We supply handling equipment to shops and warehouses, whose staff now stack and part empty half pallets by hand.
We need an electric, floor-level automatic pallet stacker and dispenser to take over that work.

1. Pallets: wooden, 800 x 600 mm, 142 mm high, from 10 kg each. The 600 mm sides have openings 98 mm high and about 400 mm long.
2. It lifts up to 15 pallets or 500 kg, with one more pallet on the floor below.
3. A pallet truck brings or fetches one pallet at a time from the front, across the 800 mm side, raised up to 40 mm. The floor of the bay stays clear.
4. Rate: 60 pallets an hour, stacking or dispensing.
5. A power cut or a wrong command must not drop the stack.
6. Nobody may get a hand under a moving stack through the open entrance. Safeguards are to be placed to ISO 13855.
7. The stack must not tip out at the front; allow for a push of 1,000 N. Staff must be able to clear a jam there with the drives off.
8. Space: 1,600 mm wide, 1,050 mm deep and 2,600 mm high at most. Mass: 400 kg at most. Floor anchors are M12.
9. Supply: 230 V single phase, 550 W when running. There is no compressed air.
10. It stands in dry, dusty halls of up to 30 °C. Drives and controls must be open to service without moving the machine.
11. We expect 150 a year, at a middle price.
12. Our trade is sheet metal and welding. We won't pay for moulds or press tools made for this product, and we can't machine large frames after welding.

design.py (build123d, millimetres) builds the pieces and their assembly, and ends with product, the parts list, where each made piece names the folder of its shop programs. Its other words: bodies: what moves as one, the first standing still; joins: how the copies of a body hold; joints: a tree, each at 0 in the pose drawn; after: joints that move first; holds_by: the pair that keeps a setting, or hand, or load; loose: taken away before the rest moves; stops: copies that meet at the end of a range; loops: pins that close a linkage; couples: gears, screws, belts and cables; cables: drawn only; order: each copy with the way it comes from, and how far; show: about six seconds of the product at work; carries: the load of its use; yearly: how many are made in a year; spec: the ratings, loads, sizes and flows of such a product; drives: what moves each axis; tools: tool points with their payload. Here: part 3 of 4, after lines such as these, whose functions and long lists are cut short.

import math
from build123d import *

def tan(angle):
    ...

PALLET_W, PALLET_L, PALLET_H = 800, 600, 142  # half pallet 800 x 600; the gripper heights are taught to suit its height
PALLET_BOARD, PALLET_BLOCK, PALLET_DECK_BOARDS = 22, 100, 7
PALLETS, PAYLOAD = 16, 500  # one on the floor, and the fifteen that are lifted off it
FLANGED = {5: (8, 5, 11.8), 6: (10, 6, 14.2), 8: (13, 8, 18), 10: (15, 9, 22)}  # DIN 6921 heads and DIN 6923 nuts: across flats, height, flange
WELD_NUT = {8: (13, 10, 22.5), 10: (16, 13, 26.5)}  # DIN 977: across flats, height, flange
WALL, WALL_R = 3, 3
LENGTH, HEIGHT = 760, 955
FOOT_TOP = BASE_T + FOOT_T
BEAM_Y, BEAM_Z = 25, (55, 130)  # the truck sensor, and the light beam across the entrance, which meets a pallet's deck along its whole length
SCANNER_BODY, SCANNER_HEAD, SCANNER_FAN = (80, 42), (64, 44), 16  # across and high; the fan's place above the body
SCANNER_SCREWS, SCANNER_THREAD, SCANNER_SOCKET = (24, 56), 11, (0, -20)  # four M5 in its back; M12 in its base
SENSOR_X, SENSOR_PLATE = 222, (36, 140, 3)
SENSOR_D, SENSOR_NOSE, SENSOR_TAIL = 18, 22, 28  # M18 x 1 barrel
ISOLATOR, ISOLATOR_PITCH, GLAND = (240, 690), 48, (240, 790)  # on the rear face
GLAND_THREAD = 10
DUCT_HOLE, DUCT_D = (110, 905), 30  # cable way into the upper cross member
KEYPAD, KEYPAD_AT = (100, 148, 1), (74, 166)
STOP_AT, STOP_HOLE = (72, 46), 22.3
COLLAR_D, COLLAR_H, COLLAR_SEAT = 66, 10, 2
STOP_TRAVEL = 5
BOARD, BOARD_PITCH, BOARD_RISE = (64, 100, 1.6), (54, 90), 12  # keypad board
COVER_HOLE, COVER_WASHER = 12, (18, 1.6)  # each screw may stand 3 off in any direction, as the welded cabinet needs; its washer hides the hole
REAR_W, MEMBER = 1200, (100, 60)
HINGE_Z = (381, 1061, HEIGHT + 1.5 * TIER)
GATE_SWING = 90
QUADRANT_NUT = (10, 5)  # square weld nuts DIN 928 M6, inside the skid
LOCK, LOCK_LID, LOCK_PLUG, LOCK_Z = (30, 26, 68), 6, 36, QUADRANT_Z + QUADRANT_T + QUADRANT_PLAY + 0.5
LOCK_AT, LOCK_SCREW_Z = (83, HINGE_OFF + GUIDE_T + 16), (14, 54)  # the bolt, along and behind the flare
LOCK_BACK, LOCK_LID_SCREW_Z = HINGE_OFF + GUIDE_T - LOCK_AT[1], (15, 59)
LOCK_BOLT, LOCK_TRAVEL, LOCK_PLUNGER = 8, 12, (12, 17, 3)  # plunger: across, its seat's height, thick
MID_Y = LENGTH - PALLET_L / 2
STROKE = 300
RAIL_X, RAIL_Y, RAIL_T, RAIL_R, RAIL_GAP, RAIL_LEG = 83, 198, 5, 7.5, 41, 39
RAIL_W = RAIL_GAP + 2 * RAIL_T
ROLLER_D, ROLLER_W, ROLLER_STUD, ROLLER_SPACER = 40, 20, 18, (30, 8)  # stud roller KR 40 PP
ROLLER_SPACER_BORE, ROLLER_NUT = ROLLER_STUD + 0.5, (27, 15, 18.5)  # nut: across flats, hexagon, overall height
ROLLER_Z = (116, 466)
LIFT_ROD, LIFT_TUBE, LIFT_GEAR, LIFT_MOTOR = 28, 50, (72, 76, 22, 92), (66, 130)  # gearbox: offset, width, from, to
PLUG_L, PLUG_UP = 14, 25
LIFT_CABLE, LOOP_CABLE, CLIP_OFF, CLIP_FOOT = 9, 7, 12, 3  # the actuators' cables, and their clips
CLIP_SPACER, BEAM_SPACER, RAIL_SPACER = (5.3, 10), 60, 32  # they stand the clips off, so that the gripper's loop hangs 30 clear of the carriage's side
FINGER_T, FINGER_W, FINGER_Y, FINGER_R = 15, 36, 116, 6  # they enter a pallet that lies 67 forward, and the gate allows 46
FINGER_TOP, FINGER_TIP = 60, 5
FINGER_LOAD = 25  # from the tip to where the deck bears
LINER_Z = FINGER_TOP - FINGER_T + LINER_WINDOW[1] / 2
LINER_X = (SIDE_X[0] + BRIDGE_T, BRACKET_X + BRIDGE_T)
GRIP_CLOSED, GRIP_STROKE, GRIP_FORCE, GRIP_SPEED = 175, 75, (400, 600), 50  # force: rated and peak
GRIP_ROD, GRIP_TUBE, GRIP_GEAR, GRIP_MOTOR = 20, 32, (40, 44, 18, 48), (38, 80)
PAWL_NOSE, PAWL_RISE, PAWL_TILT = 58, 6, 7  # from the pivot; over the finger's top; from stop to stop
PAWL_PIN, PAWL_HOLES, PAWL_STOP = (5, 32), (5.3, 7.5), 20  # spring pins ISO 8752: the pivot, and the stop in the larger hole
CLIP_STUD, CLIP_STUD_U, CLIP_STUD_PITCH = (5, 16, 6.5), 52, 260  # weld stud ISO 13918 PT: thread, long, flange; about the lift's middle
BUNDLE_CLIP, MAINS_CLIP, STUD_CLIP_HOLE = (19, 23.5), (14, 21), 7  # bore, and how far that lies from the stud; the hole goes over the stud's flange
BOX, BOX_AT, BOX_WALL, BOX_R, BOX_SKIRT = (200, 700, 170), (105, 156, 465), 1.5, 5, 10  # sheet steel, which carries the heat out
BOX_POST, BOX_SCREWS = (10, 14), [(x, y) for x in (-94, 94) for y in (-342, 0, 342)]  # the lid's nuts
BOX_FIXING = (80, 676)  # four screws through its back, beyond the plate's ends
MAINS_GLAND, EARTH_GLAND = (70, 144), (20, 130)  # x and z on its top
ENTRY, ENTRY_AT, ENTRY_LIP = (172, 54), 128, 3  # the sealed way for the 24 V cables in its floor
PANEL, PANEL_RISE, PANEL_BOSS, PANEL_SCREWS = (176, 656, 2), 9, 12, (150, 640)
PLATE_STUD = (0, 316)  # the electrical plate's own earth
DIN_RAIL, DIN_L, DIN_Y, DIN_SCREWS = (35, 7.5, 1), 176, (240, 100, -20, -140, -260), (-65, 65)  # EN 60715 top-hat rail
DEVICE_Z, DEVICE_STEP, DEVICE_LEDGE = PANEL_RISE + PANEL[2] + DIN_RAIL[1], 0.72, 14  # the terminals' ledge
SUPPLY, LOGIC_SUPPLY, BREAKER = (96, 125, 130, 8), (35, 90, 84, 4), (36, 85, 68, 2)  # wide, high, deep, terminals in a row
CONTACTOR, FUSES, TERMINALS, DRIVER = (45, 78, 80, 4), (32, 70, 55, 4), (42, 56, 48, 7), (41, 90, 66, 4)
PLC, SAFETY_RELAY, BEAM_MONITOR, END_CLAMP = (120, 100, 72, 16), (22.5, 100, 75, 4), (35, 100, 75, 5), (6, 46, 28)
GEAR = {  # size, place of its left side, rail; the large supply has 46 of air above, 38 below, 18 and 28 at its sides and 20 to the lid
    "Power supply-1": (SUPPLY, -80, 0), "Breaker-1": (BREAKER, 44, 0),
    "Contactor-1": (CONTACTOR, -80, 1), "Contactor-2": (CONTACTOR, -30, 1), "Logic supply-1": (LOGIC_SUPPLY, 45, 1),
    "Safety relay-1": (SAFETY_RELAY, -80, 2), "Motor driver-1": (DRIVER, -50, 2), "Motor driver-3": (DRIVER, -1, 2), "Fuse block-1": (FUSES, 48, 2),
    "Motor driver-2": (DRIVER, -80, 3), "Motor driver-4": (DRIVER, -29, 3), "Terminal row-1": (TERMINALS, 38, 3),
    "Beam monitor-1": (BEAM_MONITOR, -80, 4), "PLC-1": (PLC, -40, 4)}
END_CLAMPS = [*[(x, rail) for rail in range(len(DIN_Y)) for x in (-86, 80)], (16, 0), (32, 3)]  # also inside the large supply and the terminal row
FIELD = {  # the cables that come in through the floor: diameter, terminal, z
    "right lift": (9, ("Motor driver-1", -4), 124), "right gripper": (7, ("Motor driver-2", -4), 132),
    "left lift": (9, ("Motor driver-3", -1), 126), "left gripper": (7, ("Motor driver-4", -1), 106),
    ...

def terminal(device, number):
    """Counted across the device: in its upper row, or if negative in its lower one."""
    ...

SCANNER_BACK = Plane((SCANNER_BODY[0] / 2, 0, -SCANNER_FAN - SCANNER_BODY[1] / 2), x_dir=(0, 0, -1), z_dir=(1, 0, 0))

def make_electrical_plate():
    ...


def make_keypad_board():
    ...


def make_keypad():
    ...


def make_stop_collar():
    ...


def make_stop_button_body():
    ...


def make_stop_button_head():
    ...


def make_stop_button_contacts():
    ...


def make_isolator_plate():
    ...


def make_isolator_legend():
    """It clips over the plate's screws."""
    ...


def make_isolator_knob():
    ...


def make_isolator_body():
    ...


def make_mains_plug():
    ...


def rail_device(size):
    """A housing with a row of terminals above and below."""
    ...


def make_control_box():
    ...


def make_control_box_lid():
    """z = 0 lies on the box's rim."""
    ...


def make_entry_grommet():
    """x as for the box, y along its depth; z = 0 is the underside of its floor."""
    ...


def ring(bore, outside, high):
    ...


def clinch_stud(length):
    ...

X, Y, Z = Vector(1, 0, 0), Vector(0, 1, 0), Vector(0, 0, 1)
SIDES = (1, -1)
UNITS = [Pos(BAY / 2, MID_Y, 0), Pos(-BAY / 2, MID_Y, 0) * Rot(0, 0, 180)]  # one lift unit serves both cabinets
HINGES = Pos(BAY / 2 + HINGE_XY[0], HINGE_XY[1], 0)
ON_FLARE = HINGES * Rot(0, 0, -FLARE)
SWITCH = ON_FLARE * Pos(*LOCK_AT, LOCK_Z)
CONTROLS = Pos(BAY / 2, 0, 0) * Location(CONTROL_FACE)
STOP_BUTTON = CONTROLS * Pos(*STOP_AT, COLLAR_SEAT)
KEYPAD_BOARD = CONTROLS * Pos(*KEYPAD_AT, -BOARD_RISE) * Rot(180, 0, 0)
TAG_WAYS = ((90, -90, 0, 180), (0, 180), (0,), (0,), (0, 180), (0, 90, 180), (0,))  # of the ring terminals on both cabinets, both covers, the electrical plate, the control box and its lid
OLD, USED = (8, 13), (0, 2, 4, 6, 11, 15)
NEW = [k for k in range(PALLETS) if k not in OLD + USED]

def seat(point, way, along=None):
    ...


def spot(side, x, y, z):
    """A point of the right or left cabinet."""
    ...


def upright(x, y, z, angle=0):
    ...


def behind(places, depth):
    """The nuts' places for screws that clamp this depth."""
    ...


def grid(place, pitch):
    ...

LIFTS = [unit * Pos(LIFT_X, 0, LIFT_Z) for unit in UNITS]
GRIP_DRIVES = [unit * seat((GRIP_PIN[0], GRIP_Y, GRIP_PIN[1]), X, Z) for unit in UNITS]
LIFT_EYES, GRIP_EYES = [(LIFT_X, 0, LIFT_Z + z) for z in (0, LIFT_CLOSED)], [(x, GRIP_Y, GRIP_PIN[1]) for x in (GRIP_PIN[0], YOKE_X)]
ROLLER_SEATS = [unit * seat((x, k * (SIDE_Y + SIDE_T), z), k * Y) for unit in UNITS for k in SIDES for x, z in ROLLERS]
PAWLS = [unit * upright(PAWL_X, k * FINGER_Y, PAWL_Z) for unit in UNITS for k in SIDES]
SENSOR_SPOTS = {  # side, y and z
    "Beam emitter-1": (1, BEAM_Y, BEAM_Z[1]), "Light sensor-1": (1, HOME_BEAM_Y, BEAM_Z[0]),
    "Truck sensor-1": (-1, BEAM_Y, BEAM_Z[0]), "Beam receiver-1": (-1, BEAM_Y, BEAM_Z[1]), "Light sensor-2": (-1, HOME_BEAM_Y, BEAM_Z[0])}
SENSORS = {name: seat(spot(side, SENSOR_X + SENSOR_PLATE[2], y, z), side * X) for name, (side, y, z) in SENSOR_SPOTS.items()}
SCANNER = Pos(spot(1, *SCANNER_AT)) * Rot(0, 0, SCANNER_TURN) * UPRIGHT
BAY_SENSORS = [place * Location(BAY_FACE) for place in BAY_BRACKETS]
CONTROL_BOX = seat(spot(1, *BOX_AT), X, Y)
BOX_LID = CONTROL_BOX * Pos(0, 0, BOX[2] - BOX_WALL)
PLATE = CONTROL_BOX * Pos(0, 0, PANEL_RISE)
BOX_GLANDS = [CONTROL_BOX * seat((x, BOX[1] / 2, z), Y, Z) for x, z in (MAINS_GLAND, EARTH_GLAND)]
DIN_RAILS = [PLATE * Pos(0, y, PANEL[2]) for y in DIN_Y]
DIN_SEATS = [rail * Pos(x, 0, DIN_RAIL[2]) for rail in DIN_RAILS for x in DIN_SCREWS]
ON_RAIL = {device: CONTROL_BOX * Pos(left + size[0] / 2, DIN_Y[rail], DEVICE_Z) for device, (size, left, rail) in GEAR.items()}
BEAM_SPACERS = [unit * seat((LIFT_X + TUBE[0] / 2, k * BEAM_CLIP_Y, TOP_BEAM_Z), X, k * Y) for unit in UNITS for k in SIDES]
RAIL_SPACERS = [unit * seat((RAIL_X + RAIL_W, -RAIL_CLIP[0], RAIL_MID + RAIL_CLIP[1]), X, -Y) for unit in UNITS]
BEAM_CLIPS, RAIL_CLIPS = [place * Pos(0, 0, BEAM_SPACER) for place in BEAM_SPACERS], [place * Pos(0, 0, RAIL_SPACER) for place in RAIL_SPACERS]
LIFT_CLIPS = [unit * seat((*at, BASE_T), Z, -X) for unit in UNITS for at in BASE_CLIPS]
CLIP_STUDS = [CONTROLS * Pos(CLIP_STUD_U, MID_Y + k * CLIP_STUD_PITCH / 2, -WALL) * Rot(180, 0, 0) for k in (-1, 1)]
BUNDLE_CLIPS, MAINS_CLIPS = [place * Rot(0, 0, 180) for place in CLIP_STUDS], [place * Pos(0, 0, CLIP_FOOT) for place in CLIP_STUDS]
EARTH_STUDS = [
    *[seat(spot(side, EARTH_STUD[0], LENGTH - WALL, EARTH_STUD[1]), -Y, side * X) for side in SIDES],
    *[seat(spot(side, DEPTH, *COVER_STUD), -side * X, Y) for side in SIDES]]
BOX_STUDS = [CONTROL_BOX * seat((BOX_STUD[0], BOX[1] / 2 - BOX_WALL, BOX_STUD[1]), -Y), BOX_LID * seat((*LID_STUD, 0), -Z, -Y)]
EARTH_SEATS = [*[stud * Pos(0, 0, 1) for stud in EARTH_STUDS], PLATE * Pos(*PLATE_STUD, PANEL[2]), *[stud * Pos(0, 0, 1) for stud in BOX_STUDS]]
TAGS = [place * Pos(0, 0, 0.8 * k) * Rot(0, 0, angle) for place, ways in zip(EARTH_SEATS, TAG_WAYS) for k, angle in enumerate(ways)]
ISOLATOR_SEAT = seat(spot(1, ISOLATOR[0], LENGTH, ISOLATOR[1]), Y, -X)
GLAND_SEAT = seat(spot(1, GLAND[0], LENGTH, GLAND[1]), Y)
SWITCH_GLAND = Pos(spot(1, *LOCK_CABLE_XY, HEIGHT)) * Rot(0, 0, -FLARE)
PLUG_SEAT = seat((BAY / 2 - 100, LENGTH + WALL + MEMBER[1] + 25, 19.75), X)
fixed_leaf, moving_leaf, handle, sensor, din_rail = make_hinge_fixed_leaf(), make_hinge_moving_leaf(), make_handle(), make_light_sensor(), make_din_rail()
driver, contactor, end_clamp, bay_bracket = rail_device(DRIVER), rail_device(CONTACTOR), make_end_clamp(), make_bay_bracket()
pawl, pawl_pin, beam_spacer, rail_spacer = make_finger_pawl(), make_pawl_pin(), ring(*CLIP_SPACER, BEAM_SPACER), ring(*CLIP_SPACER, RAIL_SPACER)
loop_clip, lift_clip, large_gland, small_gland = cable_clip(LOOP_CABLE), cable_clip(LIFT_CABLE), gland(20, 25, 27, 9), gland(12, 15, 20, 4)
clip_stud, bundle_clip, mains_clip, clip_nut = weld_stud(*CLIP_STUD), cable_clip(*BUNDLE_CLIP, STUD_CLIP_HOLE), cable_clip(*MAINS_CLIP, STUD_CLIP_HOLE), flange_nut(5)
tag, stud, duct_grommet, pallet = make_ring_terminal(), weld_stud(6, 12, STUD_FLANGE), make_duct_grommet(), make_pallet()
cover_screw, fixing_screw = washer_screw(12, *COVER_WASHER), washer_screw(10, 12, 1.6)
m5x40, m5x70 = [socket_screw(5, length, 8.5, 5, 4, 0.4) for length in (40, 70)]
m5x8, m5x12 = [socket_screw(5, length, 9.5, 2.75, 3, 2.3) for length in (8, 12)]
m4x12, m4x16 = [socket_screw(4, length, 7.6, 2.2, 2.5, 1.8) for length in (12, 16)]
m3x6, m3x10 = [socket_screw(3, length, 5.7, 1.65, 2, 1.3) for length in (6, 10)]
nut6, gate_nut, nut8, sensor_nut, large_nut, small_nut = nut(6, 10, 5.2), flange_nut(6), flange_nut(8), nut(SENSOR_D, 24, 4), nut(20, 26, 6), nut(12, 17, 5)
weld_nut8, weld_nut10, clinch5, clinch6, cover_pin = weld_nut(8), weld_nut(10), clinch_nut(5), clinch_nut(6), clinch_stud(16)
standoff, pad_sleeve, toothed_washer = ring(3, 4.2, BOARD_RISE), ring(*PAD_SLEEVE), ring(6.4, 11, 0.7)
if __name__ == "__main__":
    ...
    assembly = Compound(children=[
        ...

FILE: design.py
        *[place * sensor_nut for place in behind([*SENSORS.values(), *BAY_SENSORS], SENSOR_PLATE[2])],  # Sensor nut
        CONTROLS * Pos(*KEYPAD_AT, 0) * make_keypad(),  # Keypad-1
        KEYPAD_BOARD * make_keypad_board(),  # Keypad board-1
        *[place * standoff for place in grid(CONTROLS * Pos(*KEYPAD_AT, 0) * Rot(180, 0, 0), BOARD_PITCH)],  # Standoff
        *[place * m3x6 for place in grid(KEYPAD_BOARD * Pos(0, 0, BOARD[2]), BOARD_PITCH)],  # Board screw
        CONTROLS * Pos(*STOP_AT, 0) * make_stop_collar(),  # Stop collar-1

        STOP_BUTTON * make_stop_button_body(),  # Stop button body-1
        STOP_BUTTON * make_stop_button_head(),  # Stop button head-1
        STOP_BUTTON * make_stop_button_contacts(),  # Stop button contacts-1
        behind([STOP_BUTTON], COLLAR_SEAT + WALL)[0] * ring(22, 29, 6),  # Stop button nut-1
        ISOLATOR_SEAT * make_isolator_plate(),  # Isolator plate-1
        ISOLATOR_SEAT * make_isolator_legend(),  # Isolator legend-1
        ISOLATOR_SEAT * make_isolator_knob(),  # Isolator knob-1
        ISOLATOR_SEAT * make_isolator_body(),  # Isolator body-1
        *[place * m4x16 for place in grid(ISOLATOR_SEAT * Pos(0, 0, 3), (ISOLATOR_PITCH, ISOLATOR_PITCH))],  # Isolator screw
        *[place * large_gland for place in (GLAND_SEAT, BOX_GLANDS[0])],  # Cable gland
        *[place * large_nut for place in behind([GLAND_SEAT], WALL) + behind(BOX_GLANDS[:1], BOX_WALL)],  # Gland nut
        PLUG_SEAT * make_mains_plug(),  # Mains plug-1
        *[seat(spot(side, DUCT_HOLE[0], LENGTH, DUCT_HOLE[1]), Y) * duct_grommet for side in SIDES],  # Duct grommet
        *[place * small_gland for place in (SWITCH_GLAND, BOX_GLANDS[1])],  # Switch gland
        *[place * small_nut for place in behind([SWITCH_GLAND], WALL) + behind(BOX_GLANDS[1:], BOX_WALL)],  # Switch gland nut
        *[place * beam_spacer for place in BEAM_SPACERS],  # Beam spacer
        *[place * rail_spacer for place in RAIL_SPACERS],  # Channel spacer
        *[place * loop_clip for place in BEAM_CLIPS + RAIL_CLIPS],  # Cable clip
        *[place * lift_clip for place in LIFT_CLIPS],  # Lift cable clip
        *[place * Pos(0, 0, CLIP_FOOT) * m5x70 for place in BEAM_CLIPS],  # Beam clip screw
        *[place * Pos(0, 0, CLIP_FOOT) * m5x40 for place in RAIL_CLIPS],  # Channel clip screw
        *[place * Pos(0, 0, CLIP_FOOT) * m5x8 for place in LIFT_CLIPS],  # Clip screw
        *[place * clip_stud for place in CLIP_STUDS],  # Clip stud
        *[place * bundle_clip for place in BUNDLE_CLIPS],  # Bundle clip
        *[place * mains_clip for place in MAINS_CLIPS],  # Mains clip
        *[place * Pos(0, 0, CLIP_FOOT) * clip_nut for place in MAINS_CLIPS],  # Clip nut
        CONTROL_BOX * make_control_box(),  # Control box-1
        BOX_LID * make_control_box_lid(),  # Control box lid-1
        *[place * stud for place in BOX_STUDS],  # Box stud
        *[BOX_LID * Pos(*at, BOX_WALL) * m4x12 for at in BOX_SCREWS],  # Box screw
        CONTROL_BOX * upright(0, -BOX[1] / 2, ENTRY_AT) * make_entry_grommet(),  # Entry grommet-1
        *[place * fixing_screw for place in grid(CONTROL_BOX * Pos(0, 0, BOX_WALL), BOX_FIXING)],  # Plate screw
        PLATE * make_electrical_plate(),  # Electrical plate-1
        *[place * m5x8 for place in grid(PLATE * Pos(0, 0, PANEL[2]), PANEL_SCREWS)],  # Panel screw
        *[place * din_rail for place in DIN_RAILS],  # DIN rail
        *[place * m5x8 for place in DIN_SEATS],  # Rail screw
        *[place * clinch5 for place in behind(DIN_SEATS, DIN_RAIL[2] + PANEL[2])],  # Rail nut
        ON_RAIL["Power supply-1"] * rail_device(SUPPLY),  # Power supply-1
        ON_RAIL["Logic supply-1"] * rail_device(LOGIC_SUPPLY),  # Logic supply-1
        ON_RAIL["Breaker-1"] * rail_device(BREAKER),  # Breaker-1
        *[ON_RAIL[f"Contactor-{k}"] * contactor for k in (1, 2)],  # Contactor
        ON_RAIL["Fuse block-1"] * rail_device(FUSES),  # Fuse block-1
        ON_RAIL["Terminal row-1"] * rail_device(TERMINALS),  # Terminal row-1
        *[ON_RAIL[f"Motor driver-{k}"] * driver for k in (1, 2, 3, 4)],  # Motor driver
        ON_RAIL["Safety relay-1"] * rail_device(SAFETY_RELAY),  # Safety relay-1
        ON_RAIL["Beam monitor-1"] * rail_device(BEAM_MONITOR),  # Beam monitor-1
        ON_RAIL["PLC-1"] * rail_device(PLC),  # PLC-1
        *[CONTROL_BOX * Pos(left + END_CLAMP[0] / 2, DIN_Y[rail], DEVICE_Z) * end_clamp for left, rail in END_CLAMPS],  # End clamp
        *[place * stud for place in EARTH_STUDS],  # Earth stud
        PLATE * Pos(*PLATE_STUD, 0) * clinch_stud(12),  # Plate stud-1
        *[place * tag for place in TAGS],  # Ring terminal
        *[place * Pos(0, 0, 0.8 * len(ways)) * toothed_washer for place, ways in zip(EARTH_SEATS, TAG_WAYS)],  # Toothed washer
        *[place * Pos(0, 0, 0.8 * len(ways) + 0.7) * nut6 for place, ways in zip(EARTH_SEATS, TAG_WAYS)],  # Earth nut
        *[Pos(0, MID_Y, k * PALLET_H) * pallet for k in NEW],  # Pallet
        *[Pos(0, MID_Y, k * PALLET_H) * pallet for k in USED],  # Used pallet
        *[Pos(0, MID_Y, k * PALLET_H) * pallet for k in OLD],  # Old pallet
    ])


# ---- The product

RED = "#c3101a paint"
NAMES = ("right", "left")
STEEL, STRONG, SHEET = "mild steel S235", "structural steel S355", "galvanised steel DX51D"
FORMING = "cold-forming steel S355MC, EN 10149-2"
STACK = [f"{name}-{tiers.index(k) + 1}" for k in range(PALLETS) for name, tiers in (("Pallet", NEW), ("Used pallet", USED), ("Old pallet", OLD)) if k in tiers]
ENTER = (PALLET_H + FINGER_T) / 2 - FINGER_TOP  # the lift's lowest working height: the fingers in the middle of the floor pallet's opening
TOUCH = PALLET_H - PALLET_BOARD - FINGER_TOP  # where they meet its deck
PAWL_PRESSED = PAWL_TILT - 1  # the nose lies flush with the finger short of its stop, so the pins never bear the stack
SIDE_LOAD = PAYLOAD * 9.8 / 2
STACK_RISE = STROKE - PALLET_H - TOUCH
PULL_OUT = LENGTH + 100


def copies(name, first, count):
    return [f"{name}-{first + k}" for k in range(count)]


def of(name, k, count=1):
    """The copies on side k, of a piece with count on each side."""
    return copies(name, k * count + 1, count)


def point(place, x=0, y=0, z=0):
    return list((place * Pos(x, y, z)).position)


def way(place, x=0, y=0, z=1):
    return list(Vector(point(place, x, y, z)) - place.position)


def made(name, material=STEEL, finish=RED, **more):
    return {name: {"folder": name.lower().replace(" ", "_"), "material": material, "finish": finish, **more}}


def bought(name, material, finish, grams, **more):
    return {"bought": name, "material": material, "finish": finish, "grams": grams, **more}


def thread(male, d, pitch, start, end):
    return {"male": male, "d": d, "pitch": pitch, "from": list(start), "to": list(end)}


def tapped(d, pitch, high):
    return [thread(False, d, pitch, (0, 0, 0), (0, 0, high))]


def serrated_bolt(d, pitch, length, grams):
    """Its teeth lock it, and bite through the powder coat to earth what it clamps."""
    return bought(f"serrated flange bolt M{d} x {length}, class 8.8, fully threaded", "steel", "zinc steel", grams, threads=[thread(True, d, pitch, (0, 0, -0.5), (0, 0, -length))])


def put(names, direction=Z, travel=40, *then, **more):
    """then: the further moves on its way out."""
    route = {"path": [list(move) for move in (direction * travel, *then)]} if then else {"from": list(direction), "travel": travel}
    return {"put": [names] if isinstance(names, str) else names, **route, **more}


def bolted(name, first, direction, counts=(5, 5, 5)):
    """A ring of fasteners on the guides, reached from the right, the left and the rear."""
    starts = [first + sum(counts[:k]) for k in range(len(counts))]
    return [put(copies(name, start, count), direction, 25, out * 300) for start, count, out in zip(starts, counts, (X, -X, Y))]


def cable(d, finish, *corners, start=(), body="frame"):
    """A cable along straight runs, with bends of 3.2 diameters; start: the points that come before them."""
    line, through = [Vector(c) for c in corners], list(start)
    ways = [(b - a).normalized() for a, b in zip(line, line[1:])]
    stations = [(line[0], ways[0])]
    for corner, a, b in zip(line[1:], ways, ways[1:]):
        setback = 3.2 * d * tan(a.get_angle(b) / 2)
        stations += [(corner - a * setback, a), (corner + b * setback, b)]
    stations.append((line[-1], ways[-1]))
    through += [[body, list(p), list(w)] for k, (p, w) in enumerate(stations) if k == 0 or (p - stations[k - 1][0]).length > 0.5]
    return {"d": d, "finish": finish, "through": through}


def run(side, *corners):
    return [spot(side, *c) for c in corners]


def boxed(x, y, z):
    """A point of the control box."""
    return Vector(point(CONTROL_BOX, x, y, z))


def link(d, finish, a, b, z):
    """From terminal to terminal, in a layer in front of the gear."""
    a, b = terminal(*a), terminal(*b)
    return cable(d, finish, boxed(*a), boxed(*a[:2], z), boxed(*b[:2], z), boxed(*b))


def entering(name, finish, *corners, start=()):
    """A cable whose last corner lies under the control box: it goes on through the grommet to its terminal."""
    d, end, z = FIELD[name]
    end = terminal(*end)
    top = boxed(*end[:2], z)
    return cable(d, finish, *corners, Vector(top.X, top.Y, corners[-1].Z), top, boxed(*end), start=start)


def descent(name, y, z):
    """At height z from y to the side of the control box, and down beside it."""
    x, off, low = DESCENT[name]
    return run(1, (x, y, z), (x, BOX_SIDE + off, z), (x, BOX_SIDE + off, low))


def crossing(name, rise=None):
    """From the left cabinet through the upper member into the right one; rise: the height from which it comes straight up."""
    dx, dz, left_y, right_y = DUCT[name]
    x, z, middle = DUCT_HOLE[0] + dx, DUCT_HOLE[1] + dz, LENGTH + WALL + MEMBER[1] / 2 + 2 + dx
    return run(-1, *([(x, left_y, rise)] if rise else []), (x, left_y, z), (x, middle, z)) + run(1, (x, middle, z), (x, right_y, z))


def from_left(name, rise=None):
    """On through the two bundle clips, over the right lift, and down beside the control box."""
    (dx, dz), (x, off, low), way_across = BUNDLE[name], DESCENT[name], crossing(name, rise)
    held, down = clipped(BUNDLE_CLIPS[0], *BUNDLE_CLIP) + Vector(dx, 0, dz), BOX_SIDE + off - dz
    return way_across + [Vector(held.X, y, held.Z) for y in (way_across[-1].Y, down)] + run(1, (x, down, low))


def clipped(clip, d, off=CLIP_OFF):
    return Vector(point(clip, off, 0, d / 2 + 1.5))


def lift_lead(k):
    """The lift actuator's cable goes down to the base plate, and under the fingers through its two clips."""
    name, clip = f"{NAMES[k]} lift", clipped(LIFT_CLIPS[2 * k], LIFT_CABLE)
    plug, drop = [Vector(point(LIFTS[k], LIFT_GEAR[0], -LIFT_MOTOR[0] / 2 - PLUG_L - out, LIFT_GEAR[3] + PLUG_UP)) for out in (0, 30)]
    onward = from_left(name, clip.Z + 70) if k else [Vector(clip.X, BOX_SIDE - 24, 75)]
    return entering(name, BLACK, plug, drop, Vector(drop.X, drop.Y, clip.Z), Vector(clip.X, onward[0].Y, clip.Z), *onward)


def loop(k):
    """The gripper actuator's cable goes up through one clip on the carriage's beam and down through the other.
    From there it hangs in a free half circle to the clip on the channel; all three stand off alike, so that it rolls in one plane outside the carriage."""
    name, out = f"{NAMES[k]} gripper", SIDES[k] * X
    plug = Vector(point(GRIP_DRIVES[k], GRIP_GEAR[0], 0, GRIP_GEAR[3] + GRIP_MOTOR[1] + PLUG_L))
    up, down, fixed = [clipped(clip, LOOP_CABLE) for clip in (*BEAM_CLIPS[2 * k:2 * k + 2], RAIL_CLIPS[k])]
    carried = cable(LOOP_CABLE, BLACK, plug, plug + out * 28, plug + out * 28 + Z * 90, up - Z * 60, up + Z * 32, down + Z * 32, down - Z * LOOP_DROP, body=f"{NAMES[k]} carriage")["through"]
    span = Vector(fixed.X - down.X, fixed.Y - down.Y, 0)
    low = ["frame", list(down + span / 2 - Z * (LOOP_DROP + span.length / 2)), list(span.normalized())]
    onward = from_left(name) if k else descent(name, 0, fixed.Z + 32)[1:]
    return entering(name, BLACK, down + span - Z * LOOP_DROP, Vector(fixed.X, fixed.Y, onward[0].Z), *onward, start=[*carried, low])


def scanner_lead():
    """From the plug in its base, round the end of its plate."""
    plug, turn = [Vector(point(SCANNER, *SCANNER_SOCKET, -SCANNER_FAN - SCANNER_BODY[1] - PLUG_L - out)) for out in (0, 25)]
    return entering("scanner", BLACK, plug, turn, spot(1, BOX_AT[0] + FIELD["scanner"][2], turn.Y, turn.Z))


def sensor_lead(k, x, *along):
    """along: y and z of its corners at x. Those that go the cabinet's length lie on its foot bar."""
    name, (side, *at) = f"sensor {k + 1}", list(SENSOR_SPOTS.values())[k - 1]
    corners = run(side, (SENSOR_END, *at), *[(x, *corner) for corner in (at, *along)])
    return entering(name, BLACK, *corners, *(from_left(name, corners[-1].Z) if side < 0 else []))


def bay_lead(k, *along):
    """The lead of the slanting beam's receiver or emitter; along: its further corners in that cabinet."""
    name, corners = f"sensor {k + 7}", [Vector(point(BAY_SENSORS[k], z=SENSOR_TAIL + out)) for out in (0, 25)] + run(SIDES[k], *along)
    return entering(name, BLACK, *corners, *(from_left(name, corners[-1].Z) if k else []))


def earth(tag, *corners, to=None):
    ends = [[point(TAGS[k], 21.5, 0, 2.4), point(TAGS[k], 36, 0, 2.4)] if k is not None else [] for k in (tag, to)]
    return cable(3.5, EARTH, *ends[0], *corners, *ends[1][::-1])


BLACK, GREY, BLUE, EARTH = "black rubber", "grey plastic", "#24429a plastic", "#8fb322 plastic"
SENSOR_END, ON_BAR, BOX_SIDE, LOOP_DROP = SENSOR_X + SENSOR_PLATE[2] + SENSOR_TAIL, FOOT_TOP + 2.5, BOX_AT[1] + BOX[0] / 2, 30
DUCT = {  # a cable's place in the grommets, and the y at which it turns in the left and the right cabinet
    "left lift": (-6, -4, 724, 688), "left gripper": (-6, 5, 654, 700), "sensor 4": (10, 0, 688, 738), "sensor 5": (1, 8, 668, 712), "sensor 6": (5, -6, 682, 731), "sensor 8": (1, 0, 676, 724), "earth": (1, -9, 700, 710)}
BUNDLE = {  # a cable's place in the bundle clips
    "left lift": (-4, -2.5), "left gripper": (4.5, -3.5), "sensor 4": (6, 4), "sensor 5": (-5, 5), "sensor 6": (1.5, 2.5), "sensor 8": (0, 7)}
MAINS_X, MAINS_Z = BOX_AT[0] + MAINS_GLAND[1], clipped(MAINS_CLIPS[0], *MAINS_CLIP).Z
EARTH_X = MAINS_X - 6.5  # the earth lead lies beside the mains lead in its clips
DESCENT = {  # its x beside the control box, how far off its side, and the height at which it goes under it
    "left lift": (196, 31, 75), "left gripper": (205, 31, 85), "sensor 5": (212, 31, 65), "sensor 8": (217, 31, 85), "sensor 6": (222, 31, 90), "sensor 4": (227, 31, 95),
    "gate switch": (140, 9, 99), "right gripper": (216, 9, 65), "keypad": (262, 9, 85), "stop button": (270, 9, 95)}
LINKS = [  # in the control box: diameter, colour, both terminals, layer
    (6, GREY, ("Breaker-1", -1), ("Logic supply-1", 4), 100), (7, GREY, ("Breaker-1", -2), ("Power supply-1", -8), 136),
    (9, BLACK, ("Power supply-1", -5), ("Contactor-1", 3), 142), (9, BLACK, ("Contactor-1", -3), ("Contactor-2", 3), 118), (9, BLACK, ("Contactor-2", -4), ("Fuse block-1", 2), 108),
    (5, BLACK, ("Fuse block-1", -2), ("Motor driver-1", 4), 92), (5, BLACK, ("Fuse block-1", -1), ("Motor driver-2", 4), 86),
    (5, BLACK, ("Fuse block-1", -4), ("Motor driver-3", 4), 92), (5, BLACK, ("Fuse block-1", -3), ("Motor driver-4", 4), 84),
    (4, BLUE, ("Logic supply-1", -4), ("Terminal row-1", 7), 100), (4, BLUE, ("Terminal row-1", -7), ("PLC-1", 15), 86),
    (4, BLUE, ("Terminal row-1", 5), ("Safety relay-1", 4), 110), (4, BLUE, ("Terminal row-1", -1), ("Beam monitor-1", 5), 88),
    (4, GREY, ("PLC-1", 5), ("Safety relay-1", -2), 106), (4, GREY, ("PLC-1", 2), ("Beam monitor-1", 4), 100), (4, BLUE, ("Safety relay-1", -1), ("Beam monitor-1", 1), 92),
    (4, BLUE, ("Safety relay-1", 1), ("Contactor-1", -1), 90), (4, BLUE, ("Safety relay-1", 2), ("Contactor-2", -2), 98),
    (4, BLUE, ("Beam monitor-1", 2), ("Contactor-1", -4), 92), (4, BLUE, ("Contactor-1", 4), ("Contactor-2", 2), 90), (4, BLUE, ("Contactor-2", -3), ("Beam monitor-1", 3), 92),
    (4, GREY, ("PLC-1", 7), ("Motor driver-1", -2), 100), (4, GREY, ("PLC-1", 1), ("Motor driver-2", -3), 84),
    (4, GREY, ("PLC-1", 13), ("Motor driver-3", -2), 92), (4, GREY, ("PLC-1", 11), ("Motor driver-4", -4), 86)]


def cabinet_steps(k):
    """Nuts, studs and standoffs go into the loose sheets, where a press reaches them."""
    wall, top, bar, out = f"{NAMES[k].title()} wall-1", f"{NAMES[k].title()} top-1", f"Foot bar-{k + 1}", SIDES[k] * X
    cover_nuts = of("Cover nut", k, 6)
    hinge_nuts, standoffs, clip_studs, tabs, scanner_plate = [[step] if k == 0 else [] for step in (
        put(copies("Hinge press nut", 1, 2), -FLARE_OUT, 10), put(copies("Standoff", 1, 4), SLOPE_OUT, 20), put(copies("Clip stud", 1, 2), -SLOPE_OUT, 20), put(copies("Plate tab", 1, 2), out, 200), put("Scanner plate-1"))]
    posts = [step for j, post in enumerate(of("Rail post", k, 2)) for step in (
        {"group": post, "steps": [{"put": [post]}, put(copies("Weld nut M10", 13 + 4 * k + 2 * j, 2), -out)]}, put("@" + post, out, 310))]
    return [
        {"put": of("Base plate", k)}, put(of("Lug", k, 4)[:2]),
        {"group": bar, "steps": [{"put": [bar]}, put(of("Foot pad", k, 2), -Z, 10), put(of("Sensor plate", k, 2)), *scanner_plate]}, put("@" + bar),
        {"group": wall, "steps": [{"put": [wall]}, put(cover_nuts[:4], -out, 10), *hinge_nuts, put(of("Weld nut M10", k, 6), -Y, 20), *posts, *tabs, put(of("Bay bracket", k), out, 40), put(f"Earth stud-{k + 1}", -Y, 20)]},
        put("@" + wall, Z, HEIGHT),
        {"group": top, "steps": [{"put": [top]}, put(cover_nuts[4:], -out, 10), *standoffs, *clip_studs, put(of("Weld nut M8", k, 5), -Z, 20)]}, put("@" + top, Z, 150)]


def with_parts(piece, parts, direction, *arrival):
    """The piece gets the parts that are welded to it, and then arrives."""
    return [{"group": piece, "steps": [{"put": [piece]}, put(parts, direction, 60)]}, put("@" + piece, *arrival)]


def lift_steps(k):
    """The beam's lugs are reamed in line before it goes between the sides; the brackets are welded with a gauge through the four windows."""
    out, aft = SIDES[k] * X, SIDES[k] * Y
    sides, brackets, lugs, pins, clips = of("Carriage side", k, 2), of("Finger bracket", k, 2), of("Gripper lug", k, 4), of("Clevis pin", k, 4), of("E-clip", k, 4)
    steps = [
        {"put": sides[:1]}, *with_parts(f"Carriage beam-{k + 1}", of("Lug", k, 4)[2:], -Z, -aft), *with_parts(f"Finger bridge-{k + 1}", lugs[:2], out, -aft),
        put(sides[1], -aft), put(brackets, out), put(of("Finger liner", k, 4), out, 15), put(of("Liner screw", k, 8), out, 15)]
    for j, hand in enumerate((aft, -aft)):
        half = lambda name, count: of(name, 2 * k + j, count)
        steps += [
            put(half("Roller spacer", 2), hand, 10), *[put([s, r], hand, 45) for s, r in zip(half("Roller stud", 2), half("Roller ring", 2))], put(half("Roller nut", 2), -hand, 22),
            put(half("Slide pad", 2), hand, 10), put(half("Pad sleeve", 4), hand, 40), put(half("Pad screw", 4), hand, 45)]
    return steps + [
        *with_parts(f"Finger-{k + 1}", lugs[2:], Z, out, 140), put(of("Finger pawl", k, 2), -out, 200),
        *[put(of("Pawl pin", 2 * k + j, 2), hand, 40) for j, hand in enumerate((-aft, aft))],
        put([f"Gripper {part}-{k + 1}" for part in ("actuator", "rod")], Z, 60), put(pins[2:], -aft, 60), put(clips[2:], out, 15),
        put(of("Beam spacer", k, 2), out, 15), put(of("Cable clip", k, 2), out, 15), put(of("Beam clip screw", k, 2), out, 75)]


def side_steps(k):
    """One cabinet with its lift, gripper and sensors. The carriage stands on the base plate while each channel is slid over its rollers, set to its pads and bolted."""
    name, out, aft, pins = NAMES[k], SIDES[k] * X, SIDES[k] * Y, of("Clevis pin", k, 4)
    steps = [*cabinet_steps(k), put(of("Lift cable clip", k, 2), Z, 15), put(of("Clip screw", k, 2), Z, 15), {"group": f"{name} lift unit", "steps": lift_steps(k)}, put(f"@{name} lift unit", Z, 60, out * 320)]
    for j, hand in enumerate((aft, -aft)):
        steps += [*with_parts(f"Guide channel-{2 * k + j + 1}", of("Stop sleeve", 2 * k + j, 2), out, hand, 36, out * 60, -hand * 20, out * 170), put(of("Rail bolt", 2 * k + j, 2), out, 80)]
    steps += [
        put([f"Lift {part}-{k + 1}" for part in ("actuator", "rod")], out, 60, Z * 45, out * 220),
        put(pins[0], -aft, 70, Z * 70, out * 250), put(pins[1], -aft, 70, out * 250), put(of("E-clip", k, 4)[:2], out, 25),
        put(of("Channel spacer", k), out, 15), put(f"Cable clip-{k + 5}", out, 15), put(of("Channel clip screw", k), out, 45), put(of("Duct grommet", k), Y, 20)]
    for j, (sensor, (side, y, z)) in enumerate(SENSOR_SPOTS.items()):
        if side == SIDES[k]:
            aside = Y * (60 if y == BEAM_Y else -60)
            steps += [put(sensor, out, 30, aside, out * 100), put(f"Sensor nut-{j + 1}", -out, 28, aside, out * 200)]
    tail = Vector(way(BAY_SENSORS[k]))
    return steps + [put(f"Light sensor-{k + 3}", tail, 30, out * 250), put(f"Sensor nut-{k + len(SENSORS) + 1}", -tail, 28, Y * -36, out * 320)]


def earthing(stud):
    first, direction = 1 + sum(map(len, TAG_WAYS[:stud])), Vector(way(EARTH_SEATS[stud]))
    route = (55, SIDES[stud] * X * 200) if stud < 2 else (15, X * 120) if stud == 5 else (15,)
    return [put(name, direction, *route) for name in (*copies("Ring terminal", first, len(TAG_WAYS[stud])), f"Toothed washer-{stud + 1}", f"Earth nut-{stud + 1}")]


def cover_steps(k):
    out = SIDES[k] * X
    return [
        {"group": f"{NAMES[k]} cover", "steps": [{"put": of("Cover", k)}, put(of("Cover pin", k, 2), out, 20), put(f"Earth stud-{k + 3}", -out, 20), put(of("Handle", k, 2), out), *earthing(k + 2)]},
        put(f"@{NAMES[k]} cover", out, 60), put(of("Cover screw", k, 6), out, 20)]


def side_joins(k):
    wall, top, base, bar = f"{NAMES[k].title()} wall-1", f"{NAMES[k].title()} top-1", f"Base plate-{k + 1}", f"Foot bar-{k + 1}"
    beam, bridge, lugs, gripper_lugs, posts = f"Carriage beam-{k + 1}", f"Finger bridge-{k + 1}", of("Lug", k, 4), of("Gripper lug", k, 4), of("Rail post", k, 2)
    welds = [  # MIG; the nuts are projection welded, the studs by capacitor discharge
        (wall, [top, base, bar, *posts, *(copies("Plate tab", 1, 2) if k == 0 else []), *of("Bay bracket", k), *of("Weld nut M10", k, 6), f"Earth stud-{k + 1}"]), (top, of("Weld nut M8", k, 5) + (copies("Clip stud", 1, 2) if k == 0 else [])),
        (base, [bar, *posts, *lugs[:2]]), (bar, of("Sensor plate", k, 2) + of("Foot pad", k, 2) + (["Scanner plate-1"] if k == 0 else [])), (f"Cover-{k + 1}", [f"Earth stud-{k + 3}"]),
        *[(post, copies("Weld nut M10", 13 + 4 * k + 2 * j, 2)) for j, post in enumerate(posts)],
        *[(channel, of("Stop sleeve", 2 * k + j, 2)) for j, channel in enumerate(of("Guide channel", k, 2))],
        *[(side, [beam, bridge, bracket]) for side, bracket in zip(of("Carriage side", k, 2), of("Finger bracket", k, 2))],
        (beam, lugs[2:]), (bridge, gripper_lugs[:2]), (f"Finger-{k + 1}", gripper_lugs[2:])]
    return [
        *[[other, piece, "weld"] for piece, others in welds for other in others],
        *[[n, wall if j < 4 else top, "press"] for j, n in enumerate(of("Cover nut", k, 6))],
        *[[p, f"Cover-{k + 1}", "press"] for p in of("Cover pin", k, 2)],
        *[[p, f"Finger-{k + 1}", "press"] for p in of("Pawl pin", k, 4)],
        *[[h, f"Cover-{k + 1}", "snap"] for h in of("Handle", k, 2)]]


def side_bodies(k):
    name, pins, clips, lugs = NAMES[k], of("Clevis pin", k, 4), of("E-clip", k, 4), of("Gripper lug", k, 4)
    carriage = {"Carriage side": 2, "Carriage beam": 1, "Finger bridge": 1, "Finger bracket": 2, "Finger liner": 4, "Liner screw": 8,
                "Roller spacer": 4, "Roller stud": 4, "Roller nut": 4, "Slide pad": 4, "Pad sleeve": 8, "Pad screw": 8, "Lift rod": 1, "Beam spacer": 2, "Cable clip": 2, "Beam clip screw": 2}
    return {
        f"{name} carriage": [*[copy for piece, count in carriage.items() for copy in of(piece, k, count)],
                             *of("Lug", k, 4)[2:], *lugs[:2], *pins[1:3], *clips[1:3]],
        f"{name} gripper": [*of("Finger", k), *of("Pawl pin", k, 4), *lugs[2:], pins[3], clips[3]],
        **{f"{name} pawl {j + 1}": [copy] for j, copy in enumerate(of("Finger pawl", k, 2))},
        f"{name} gripper actuator": of("Gripper actuator", k),
        f"{name} gripper rod": of("Gripper rod", k),
        **{f"{name} roller {j + 1}": [copy] for j, copy in enumerate(of("Roller ring", k, 4))}}


def side_joints(k):
    name, unit, drive, axis = NAMES[k], UNITS[k], GRIP_DRIVES[k], list(-SIDES[k] * Y)
    return [
        {"name": f"{name} lift", "type": "slide", "on": "frame", "moves": f"{name} carriage", "at": point(unit, RAIL_X + RAIL_W / 2, 0, sum(ROLLER_Z) / 2), "axis": list(Z), "range": [0, STROKE]},
        {"name": f"{name} gripper", "type": "slide", "on": f"{name} carriage", "moves": f"{name} gripper", "at": point(unit, sum(LINER_X) / 2, 0, LINER_Z), "axis": way(drive, z=-1), "range": [0, GRIP_STROKE]},
        *[{"name": f"{name} pawl {j + 1}", "type": "hinge", "on": f"{name} gripper", "moves": f"{name} pawl {j + 1}", "at": point(place), "axis": axis, "range": [0, PAWL_TILT],
           "after": {f"{name} gripper": GRIP_STROKE}, "holds_by": "load"} for j, place in enumerate(PAWLS[2 * k:2 * k + 2])],
        {"name": f"{name} actuator swing", "type": "hinge", "on": f"{name} carriage", "moves": f"{name} gripper actuator", "at": point(drive), "axis": axis},
        {"name": f"{name} actuator stroke", "type": "slide", "on": f"{name} gripper actuator", "moves": f"{name} gripper rod", "at": point(drive, z=GRIP_CLOSED), "axis": way(drive), "range": [-GRIP_STROKE, 0]},
        # Each stud is clamped in its side; the ring turns on the roller's own needle bearing.
        *[{"name": f"{name} roller {j + 1}", "type": "hinge", "on": f"{name} carriage", "moves": f"{name} roller {j + 1}", "at": point(place, z=ROLLER_SPACER[1] + ROLLER_W / 2), "axis": axis} for j, place in enumerate(ROLLER_SEATS[4 * k:4 * k + 4])]]


def both(joint, value):
    return {f"{name} {joint}": value for name in NAMES}


def pawls(angle):
    return {**both("pawl 1", angle), **both("pawl 2", angle)}


LIFT_UNIT = "electric linear actuator 24 V 10 A, 3000 N at 28 mm/s, 4500 N peak, stroke 300, spur gears 20:1, screw of 12 mm lead, load brake, Hall encoder, end switches, IP66"
GRIP_UNIT = f"electric linear actuator 24 V 2 A, {GRIP_FORCE[0]} N at {GRIP_SPEED} mm/s, {GRIP_FORCE[1]} N peak, stroke {GRIP_STROKE}, self-locking screw, two end switches with signal outputs, IP66"
ROLLER_UNIT = "sealed stud track roller KR 40 PP, needle bearing, hardened and ground, stud M18 x 1.5"
HINGE_UNIT = "polyamide hinge 50 x 76 with steel pin, for M6 countersunk screws"
LOCK_UNIT = f"guard locking safety switch 24 V 5 W, 8 mm bolt of {LOCK_TRAVEL} stroke that a geared motor throws only into its coded ring, two safety outputs, hand release, M12 plug"
STOP_UNIT = "emergency stop mushroom button 24 V, for a 22 mm hole, 30 mm head, turn to release, 2 NC"
ISOLATOR_UNIT = "lockable rotary main switch 230 V 20 A, 2-pole with earth terminal, plate 64 x 64, its back in a closed IP65 shroud"
GLAND_UNIT = "nylon cable gland M20 x 1.5 with strain relief and locknut, for a 9 mm cord"
SMALL_GLAND_UNIT = "nylon cable gland M12 x 1.5 with strain relief and locknut, for a 4 mm cable"
BOX_UNIT = f"sheet steel enclosure IP66, {BOX[0]} x {BOX[1]} x {BOX[2]}, powder coated, with a screwed lid with a poured-in seal, and an earth stud in box and lid"
SCANNER_UNIT = "type 3 safety laser scanner 24 V 4 W, PL d, set to a vertical field of 100 degrees with a reference contour, 30 mm resolution to 1.8 m, 60 ms, two safety outputs, IP65, M12 plug"
PALLET_UNIT = "wooden half pallet 800 x 600"
SENSOR_THREAD = [thread(True, SENSOR_D, 1, (0, 0, 0), (0, 0, -SENSOR_NOSE - SENSOR_PLATE[2]))]
STUD_THREAD = [thread(True, 6, 1, (0, 0, 1), (0, 0, 12))]
SLOPE_OUT, FLARE_OUT = Vector(way(CONTROLS)), Vector(way(ON_FLARE, 0, -1, 0))
UNDER_SLOPE = (Vector(0, 60, -150), X * 200)  # the way out through the service opening

product = {
    "name": "Electric pallet magazine for half pallets",
    "yearly": 150,
    "pieces": {
        **made("Right wall"), **made("Left wall"), **made("Right top"), **made("Left top"), **made("Base plate"), **made("Foot bar"), **made("Foot pad"), **made("Rail post"), **made("Lug"), **made("Sensor plate"),
        **made("Scanner plate"), **made("Bay bracket"), **made("Plate tab"), **made("Cover"), **made("Rear wall"), **made("Upper member"), **made("Lower member"),
        **made("Side guide", STRONG), **made("Lock guide", STRONG), **made("Rear guide"), **made("Gate leaf", STRONG), **made("Gate skid"), **made("Gate quadrant", STRONG, "zinc steel"),
        **made("Guide channel", STRONG, "zinc steel"), **made("Stop sleeve", finish="zinc steel"), **made("Carriage side"), **made("Carriage beam"),
        **made("Slide pad", "acetal (POM)", "white plastic"), **made("Roller spacer", "free-cutting steel 11SMnPb30", "zinc steel"), **made("Clevis pin", "steel C45", "zinc steel"),
        **made("Finger", STRONG), **made("Finger pawl", STRONG, "zinc steel"), **made("Finger bridge"), **made("Finger bracket"), **made("Finger liner", "acetal (POM)", "white plastic"), **made("Gripper lug"),
        **made("Electrical plate", SHEET, "zinc steel"), **made("Keypad board", "FR4", "green plastic"),
        "Lift actuator": bought(LIFT_UNIT, "aluminium", "dark grey paint", 4400), "Lift rod": bought(LIFT_UNIT, "stainless steel", "chrome", 1100),
        "Gripper actuator": bought(GRIP_UNIT, "aluminium", "dark grey paint", 900), "Gripper rod": bought(GRIP_UNIT, "stainless steel", "chrome", 200),
        "Roller stud": bought(ROLLER_UNIT, "bearing steel 100Cr6", "steel", 135, threads=[thread(True, ROLLER_STUD, 1.5, (0, 0, -17.4), (0, 0, -36.4))]),
        "Roller ring": bought(ROLLER_UNIT, "bearing steel 100Cr6", "steel", 112),
        "Roller nut": bought("nylon-insert lock nut M18 x 1.5, DIN 985", "steel", "zinc steel", 48, threads=tapped(ROLLER_STUD, 1.5, ROLLER_NUT[2])),
        "Pad sleeve": bought("steel spacer sleeve for M6, 6.2 x 8 x 25", "steel", "zinc steel", 4),
        "Pawl pin": bought(f"slotted spring pin ISO 8752 {PAWL_PIN[0]} x {PAWL_PIN[1]}", "spring steel", "blackened steel", 3),

        "Beam spacer": bought(f"aluminium spacer sleeve for M5, 5.3 x 10 x {BEAM_SPACER}", "aluminium", "aluminium", 9),
        "Channel spacer": bought(f"aluminium spacer sleeve for M5, 5.3 x 10 x {RAIL_SPACER}", "aluminium", "aluminium", 5),
        "Cover screw": bought("button head screw M6 x 12 with a captive washer 18 x 1.6", "steel", "zinc steel", 6.5, threads=[thread(True, 6, 1, (0, 0, 0), (0, 0, COVER_WASHER[1] - 12))]),
        "Plate screw": bought("button head screw M6 x 10 with a captive sealing washer 12 x 1.6", "steel", "zinc steel", 4, threads=[thread(True, 6, 1, (0, 0, 0), (0, 0, 1.6 - 10))]),
        "Toothed washer": bought("toothed lock washer DIN 6798 A 6.4", "spring steel", "zinc steel", 0.3),
        "Hinge fixed leaf": bought(HINGE_UNIT, "PA6-GF30", "#2a2a2c plastic", 27), "Hinge moving leaf": bought(HINGE_UNIT, "PA6-GF30", "#2a2a2c plastic", 17),
        "Handle": bought("recessed snap-in handle 120 x 96, for 2 mm sheet", "PA6", "#303236 plastic", 70),
        "Gate switch": bought(LOCK_UNIT, "PA6-GF30", "black plastic", 130, threads=[
            *[thread(False, 4, 0.7, (0, LOCK_BACK, z), (0, LOCK_BACK + 10.5, z)) for z in LOCK_SCREW_Z], thread(False, 12, 1, (0, 0, LOCK[2]), (0, 0, LOCK[2] - 6)),
            *[thread(False, 3, 0.5, (0, LOCK_BACK + LOCK[1], z), (0, LOCK_BACK + LOCK[1] - 5, z)) for z in LOCK_LID_SCREW_Z]]),
        "Gate switch lid": bought(LOCK_UNIT, "PA6-GF30", "#f2c21a plastic", 10), "Gate switch plug": bought("keyed cable plug M12 x 1, 8 pins, straight, 24 V 2 A", "brass", "nickel", 25, threads=[thread(True, 12, 1, (0, 0, 0), (0, 0, -5))]),
        "Gate switch bolt": bought(LOCK_UNIT, "stainless steel", "stainless steel", 13),
        "Locking ring": bought("press-in locking ring 10 x 16 x 5 with the coded tag for a guard locking switch", "stainless steel", "stainless steel", 4),
        "Keypad": bought("self-adhesive membrane keypad 24 V, 9 keys, 148 x 100, with flat tail", "PET", "#b9bec2 plastic", 22),
        "Stop collar": bought("yellow collar 66 mm for a 22 mm emergency stop", "PA6", "#f5cd12 plastic", 15),
        "Stop button body": bought(STOP_UNIT, "PA6", "black plastic", 14, threads=[thread(True, 22, 1.5, (0, 0, -13), (0, 0, -0.5))]),
        "Stop button head": bought(STOP_UNIT, "PA6", "red plastic", 9), "Stop button contacts": bought(STOP_UNIT, "PA6", "grey plastic", 28),
        "Stop button nut": bought(STOP_UNIT, "PA6", "grey plastic", 4, threads=tapped(22, 1.5, 6)),
        "Isolator plate": bought(ISOLATOR_UNIT, "ABS", "black plastic", 20), "Isolator legend": bought(ISOLATOR_UNIT, "ABS", "black plastic", 3), "Isolator knob": bought(ISOLATOR_UNIT, "PA6", "black plastic", 25),
        "Isolator body": bought(ISOLATOR_UNIT, "PA6", "grey plastic", 160, threads=[thread(False, 4, 0.7, point(p, z=-WALL), point(p, z=-WALL - 12)) for p in grid(Pos(), (ISOLATOR_PITCH, ISOLATOR_PITCH))]),
        "Cable gland": bought(GLAND_UNIT, "PA6", "light grey plastic", 13, threads=[thread(True, 20, 1.5, (0, 0, 0), (0, 0, -GLAND_THREAD))]),
        "Gland nut": bought(GLAND_UNIT, "PA6", "light grey plastic", 2, threads=tapped(20, 1.5, 6)),
        "Mains plug": bought("European mains plug CEE 7/7, 230 V 16 A, on a cord 3 x 1.5 mm2", "PVC", "black plastic", 60),
        "Duct grommet": bought("rubber grommet for a 30 mm hole, 30 x 25, 3 mm panel", "rubber", "black rubber", 3),
        "Switch gland": bought(SMALL_GLAND_UNIT, "PA6", "black plastic", 4, threads=[thread(True, 12, 1.5, (0, 0, 0), (0, 0, -GLAND_THREAD))]),
        "Switch gland nut": bought(SMALL_GLAND_UNIT, "PA6", "black plastic", 1, threads=tapped(12, 1.5, 5)),
        "Safety scanner": bought(SCANNER_UNIT, "aluminium", "black plastic", 550, threads=[
            thread(False, 5, 0.8, point(p), point(p, z=-SCANNER_THREAD)) for p in grid(Location(SCANNER_BACK), SCANNER_SCREWS)]),
        "Truck sensor": bought("diffuse photoelectric sensor M18 x 1, 24 V 0.5 W, red light, range 800 mm", "brass", "black plastic", 55, threads=SENSOR_THREAD),
        "Beam emitter": bought("emitter of a type 4 safety light barrier M18 x 1, 24 V 0.5 W, pulsed by its monitor", "brass", "black plastic", 55, threads=SENSOR_THREAD),
        "Beam receiver": bought("receiver of a type 4 safety light barrier M18 x 1, 24 V 0.5 W, tested by its monitor", "brass", "black plastic", 55, threads=SENSOR_THREAD),
        "Light sensor": bought("through-beam photoelectric sensor M18 x 1, 24 V 0.5 W; emitter left, receiver right", "brass", "black plastic", 55, threads=SENSOR_THREAD),
        "Sensor nut": bought("sensor nut M18 x 1", "brass", "nickel", 7, threads=tapped(SENSOR_D, 1, 4)),
        "Control box": bought(BOX_UNIT, "steel DC01", "light grey paint", 5300, threads=[
            *[thread(False, 4, 0.7, (*at, BOX[2] - BOX_WALL), (*at, BOX[2] - BOX_WALL - BOX_POST[1])) for at in BOX_SCREWS],
            *[thread(False, 5, 0.8, point(p, z=PANEL_RISE), point(p, z=BOX_WALL)) for p in grid(Pos(), PANEL_SCREWS)]]),
        "Control box lid": bought(BOX_UNIT, "steel DC01", "light grey paint", 1850),
        "Box stud": bought(BOX_UNIT, STEEL, "copper plated steel", 4, threads=STUD_THREAD),
        "Entry grommet": bought(f"multi-cable entry grommet IP65 for a {ENTRY[0]} x {ENTRY[1]} cut-out, {BOX_WALL} mm wall; each cable pierces its membrane", "rubber EPDM", "black rubber", 90),
        "End clamp": bought("snap-on end clamp for top-hat rail, 6 wide", "PA6 V0", "grey plastic", 5),
        "DIN rail": bought(f"top-hat rail EN 60715 35 x 7.5, {DIN_L} long", "steel", "zinc steel", 60),
        "Power supply": bought("DIN rail power supply 230 V to 24 V 960 W, 40 A, 60 A for 4 s, without a fan, finger-safe terminals", "aluminium", "aluminium", 1700),
        "PLC": bought("compact PLC 24 V 10 W for DIN rail, 24 inputs, 16 outputs, two encoder counters, plug-in terminals", "PC-ABS V0", "#4d5560 plastic", 530),
        "Safety relay": bought("two-channel safety relay 24 V 2 W for DIN rail, manual reset, plug-in terminals", "PA6 V0", "#f2c21a plastic", 190),
        "Beam monitor": bought("safety relay 24 V 3 W for a light barrier, which it pulses and tests, and a scanner's two safety outputs, PL d, two safety contacts, feedback input for the contactors (EDM), for DIN rail", "PA6 V0", "#f2c21a plastic", 190),
        "Terminal row": bought("row of 7 two-level terminal blocks 2.5 mm2 24 A for DIN rail", "PA6 V0", "grey plastic", 90),
        "Logic supply": bought("DIN rail power supply 230 V to 24 V 60 W, 2.5 A", "PC V0", "#30343a plastic", 190),
        "Breaker": bought("miniature circuit breaker, the mains fuse, 2-pole, 230 V C 10 A, for DIN rail", "PA6 V0", "white plastic", 230),
        "Motor driver": bought("reversing DC motor driver 24 V, 15 A, 30 A peak, with speed input, ramps and current limit, plug-in terminals, for DIN rail", "PA6 V0", "#2f7d46 plastic", 140),
        "Fuse block": bought("four-channel electronic fuse 24 V 40 A for DIN rail, set to 2 x 16 A and 2 x 4 A, with a return terminal", "PA6 V0", "black plastic", 110),
        "Contactor": bought("contactor 24 V coil 3 W, 40 A DC, two mirror contacts, for DIN rail", "PA6 V0", "light grey plastic", 380),
        "Cable clip": bought("nylon P-clip for a 7 mm cable", "PA6", "black plastic", 1.5), "Lift cable clip": bought("nylon P-clip for a 9 mm cable", "PA6", "black plastic", 1.8),
        "Bundle clip": bought(f"nylon P-clip for a {BUNDLE_CLIP[0]} mm bundle", "PA6", "black plastic", 2.2), "Mains clip": bought(f"nylon P-clip for a {MAINS_CLIP[0]} mm bundle", "PA6", "black plastic", 1.8),
        "Clip stud": bought("weld stud M5 x 16, ISO 13918 PT, steel 4.8, copper plated", STEEL, "copper plated steel", 2.5, threads=[thread(True, 5, 0.8, (0, 0, 2), (0, 0, CLIP_STUD[1]))]),
        "Clip nut": bought("flange nut M5, DIN 6923, class 8", "steel", "zinc steel", 2.1, threads=tapped(5, 0.8, FLANGED[5][1])),
        "Ring terminal": bought("insulated ring terminal M6, 1.5 to 2.5 mm2", "copper", "tin", 1.2),
        "Earth stud": bought("earthing weld stud M6 x 12 with a 16 mm contact flange, copper plated", STEEL, "copper plated steel", 4, threads=STUD_THREAD),
        **dict.fromkeys(("Flange bolt", "Corner bolt"), serrated_bolt(8, 1.25, 16, 16)), "Rear bolt": serrated_bolt(10, 1.5, 20, 28), "Rail bolt": serrated_bolt(10, 1.5, 70, 53),
        **dict.fromkeys(("Flange nut", "Corner nut"), bought("serrated flange nut M8, class 8", "steel", "zinc steel", 8, threads=tapped(8, 1.25, FLANGED[8][1]))),
        "Gate nut": bought("serrated flange nut M6, class 8", "steel", "zinc steel", 3.8, threads=tapped(6, 1, FLANGED[6][1])),
        "Quadrant nut": bought("square weld nut DIN 928 M6", STEEL, RED, 3.5, threads=tapped(6, 1, QUADRANT_NUT[1])),
        "Weld nut M8": bought("flanged weld nut DIN 977 M8", STEEL, RED, 12, threads=tapped(8, 1.25, WELD_NUT[8][1])),
        "Weld nut M10": bought("flanged weld nut DIN 977 M10", STEEL, RED, 22, threads=tapped(10, 1.5, WELD_NUT[10][1])),
        **{name: {"bought": size, "finish": "zinc steel"} for name, size in {
            "Cover nut": "CLINCH M6", "Hinge screw": "ISO10642 M6x16", "Hinge nut": "ISO7040 M6", "Hinge press nut": "CLINCH M6", "Quadrant screw": "ISO7380 M6x16",
            "Gate stop screw": "ISO4762 M5x6", "Gate stop washer": "ISO7089 M5", "Switch screw": "ISO7380 M4x12", "Lid screw": "ISO7380 M3x10", "Pad screw": "ISO4762 M6x35",
            "E-clip": "DIN6799 9", "Standoff": "STANDOFF M3x12", "Board screw": "ISO7380 M3x6", "Isolator screw": "ISO7380 M4x16",
            "Rail screw": "ISO7380 M5x8", "Rail nut": "CLINCH M5", "Panel screw": "ISO7380 M5x8", "Box screw": "ISO7380 M4x12", "Plate stud": "STUD M6x12", "Earth nut": "ISO4032 M6",
            "Liner screw": "ISO7380 M5x12", "Scanner screw": "ISO7380 M5x12", "Clip screw": "ISO7380 M5x8", "Beam clip screw": "ISO4762 M5x70", "Channel clip screw": "ISO4762 M5x40"}.items()},
        "Cover pin": {"bought": "STUD M6x16", "finish": RED},
        "Pallet": bought(PALLET_UNIT, "pine", "pine", 10000, prop=True),
        "Used pallet": bought(PALLET_UNIT, "pine", "#9a8468 paint", 10000, prop=True),
        "Old pallet": bought(PALLET_UNIT, "pine", "#565043 paint", 10000, prop=True),
    },
    "bodies": {
        "frame": ["Right wall-1"], **side_bodies(0), **side_bodies(1),
        "gate": ["Gate leaf-1", "Gate skid-1", "Gate quadrant-1", "Locking ring-1", "Gate stop screw-1", "Gate stop washer-1", *copies("Hinge moving leaf", 1, 3),
                 *copies("Hinge screw", 7, 6), *copies("Gate nut", 1, 6), *copies("Quadrant screw", 1, 2), *copies("Quadrant nut", 1, 2)],
        "gate bolt": ["Gate switch bolt-1"], "stop button": ["Stop button head-1"], "isolator knob": ["Isolator knob-1"],
        **{f"pallet {k + 1}": [copy] for k, copy in enumerate(STACK)},
    },
    "joins": [
        *side_joins(0), *side_joins(1),
        ["Upper member-1", "Rear wall-1", "weld"], ["Lower member-1", "Rear wall-1", "weld"],  # stitch welds
        *[[n, "Upper member-1", "weld"] for n in copies("Weld nut M8", 11, 5)],
        *[[s, "Right top-1", "press"] for s in copies("Standoff", 1, 4)],
        *[[n, "Electrical plate-1", "press"] for n in copies("Rail nut", 1, len(DIN_SEATS))],
        *[[device, f"DIN rail-{rail + 1}", "snap"] for device, (size, x, rail) in GEAR.items()],
        *[[f"End clamp-{k + 1}", f"DIN rail-{rail + 1}", "snap"] for k, (x, rail) in enumerate(END_CLAMPS)],
        *[[piece, "Gate leaf-1", "weld"] for piece in ("Gate skid-1", *copies("Quadrant nut", 1, 2))], ["Locking ring-1", "Gate quadrant-1", "press"],
        *[[n, "Right wall-1", "press"] for n in copies("Hinge press nut", 1, 2)],
        ["Plate stud-1", "Electrical plate-1", "press"], ["Keypad-1", "Right top-1", "glue"],
        # The pad screws, liner screws, scanner screws, quadrant screws, gate stop screw and the hinge screws in press nuts also get thread locker, which is not listed as a join
    ],
    "joints": [
        *side_joints(0), *side_joints(1),
        {"name": "gate lock", "type": "slide", "on": "frame", "moves": "gate bolt", "at": point(SWITCH), "axis": list(Z), "range": [0, LOCK_TRAVEL]},
        # The bolt holds the gate shut; once open it swings freely, and the bolt stays drawn until the switch reads its ring again.
        {"name": "gate", "type": "hinge", "on": "frame", "moves": "gate", "at": point(HINGES, z=HINGE_Z[1]), "axis": list(Z), "range": [0, GATE_SWING], "after": {"gate lock": LOCK_TRAVEL}, "holds_by": ["Gate switch bolt-1", "Locking ring-1"]},
        {"name": "stop button", "type": "slide", "on": "frame", "moves": "stop button", "at": point(STOP_BUTTON), "axis": list(-SLOPE_OUT), "range": [0, STOP_TRAVEL], "holds_by": ["Stop button head-1", "Stop button body-1"]},
        {"name": "isolator", "type": "hinge", "on": "frame", "moves": "isolator knob", "at": point(ISOLATOR_SEAT), "axis": list(Y), "range": [0, 90], "holds_by": ["Isolator knob-1", "Isolator body-1"]},
        {"name": "pallet out", "type": "slide", "on": "frame", "moves": "pallet 1", "at": [0, MID_Y, 0], "axis": list(-Y), "range": [0, PULL_OUT], "loose": True},
        {"name": "stack", "type": "slide", "on": "frame", "moves": "pallet 2", "at": [0, MID_Y, PALLET_H], "axis": list(Z), "range": [-PALLET_H, STACK_RISE], "after": {"pallet out": PULL_OUT}, "loose": True},
        *[{"name": f"pallet {k + 1} off", "type": "slide", "on": f"pallet {k}", "moves": f"pallet {k + 1}", "at": [0, MID_Y, k * PALLET_H], "axis": list(Z), "range": [0, PALLET_H], "loose": True} for k in range(2, PALLETS)],
    ],
    "stops": [
        {"joint": "gate", "at": 0, "between": ["Gate stop screw-1", "Lock guide-1"]}, {"joint": "gate", "at": GATE_SWING, "between": ["Gate quadrant-1", "Lock guide-1"]},
        *[{"joint": f"{name} pawl {j + 1}", "at": at, "between": [f"Finger pawl-{2 * k + j + 1}", f"Pawl pin-{4 * k + 2 * j + 2}"]} for k, name in enumerate(NAMES) for j in range(2) for at in (0, PAWL_TILT)],
    ],
    "loops": [{"between": [f"{name} gripper rod", f"{name} gripper"], "at": point(UNITS[k], *GRIP_EYES[1]), "axis": list(Y)} for k, name in enumerate(NAMES)],
    "couples": [
        {"follows": f"{name} roller {j + 1}", "drive": f"{name} lift", "friction": True, "between": [f"Roller ring-{4 * k + j + 1}", f"Guide channel-{2 * k + j // 2 + 1}"]} for k, name in enumerate(NAMES) for j in range(4)],
    "drives": [
        *[{"joint": f"{name} lift", "by": [f"Lift actuator-{k + 1}", f"Lift rod-{k + 1}"], "rated": 3000, "peak": 4500, "speed": 28, "brake": True} for k, name in enumerate(NAMES)],
        # The gripper drives move the empty fingers only; under any pallet the pawls stop them, and the driver's current limit holds the pull to the peak.
        *[{"joint": f"{name} gripper", "by": [f"Gripper actuator-{k + 1}", f"Gripper rod-{k + 1}"], "rated": GRIP_FORCE[0], "peak": GRIP_FORCE[1], "speed": GRIP_SPEED} for k, name in enumerate(NAMES)],
        {"joint": "gate lock", "by": ["Gate switch-1", "Gate switch bolt-1"], "rated": 40, "peak": 60, "speed": 25},
    ],
    "tools": [{"on": f"Finger-{k + 1}", "at": point(unit, FINGER_TIP + FINGER_LOAD, 0, FINGER_TOP), "payload_kg": PAYLOAD / 2} for k, unit in enumerate(UNITS)],
    "carries": [{"on": copies("Finger", 1, 2), "newtons": 2 * SIDE_LOAD}],
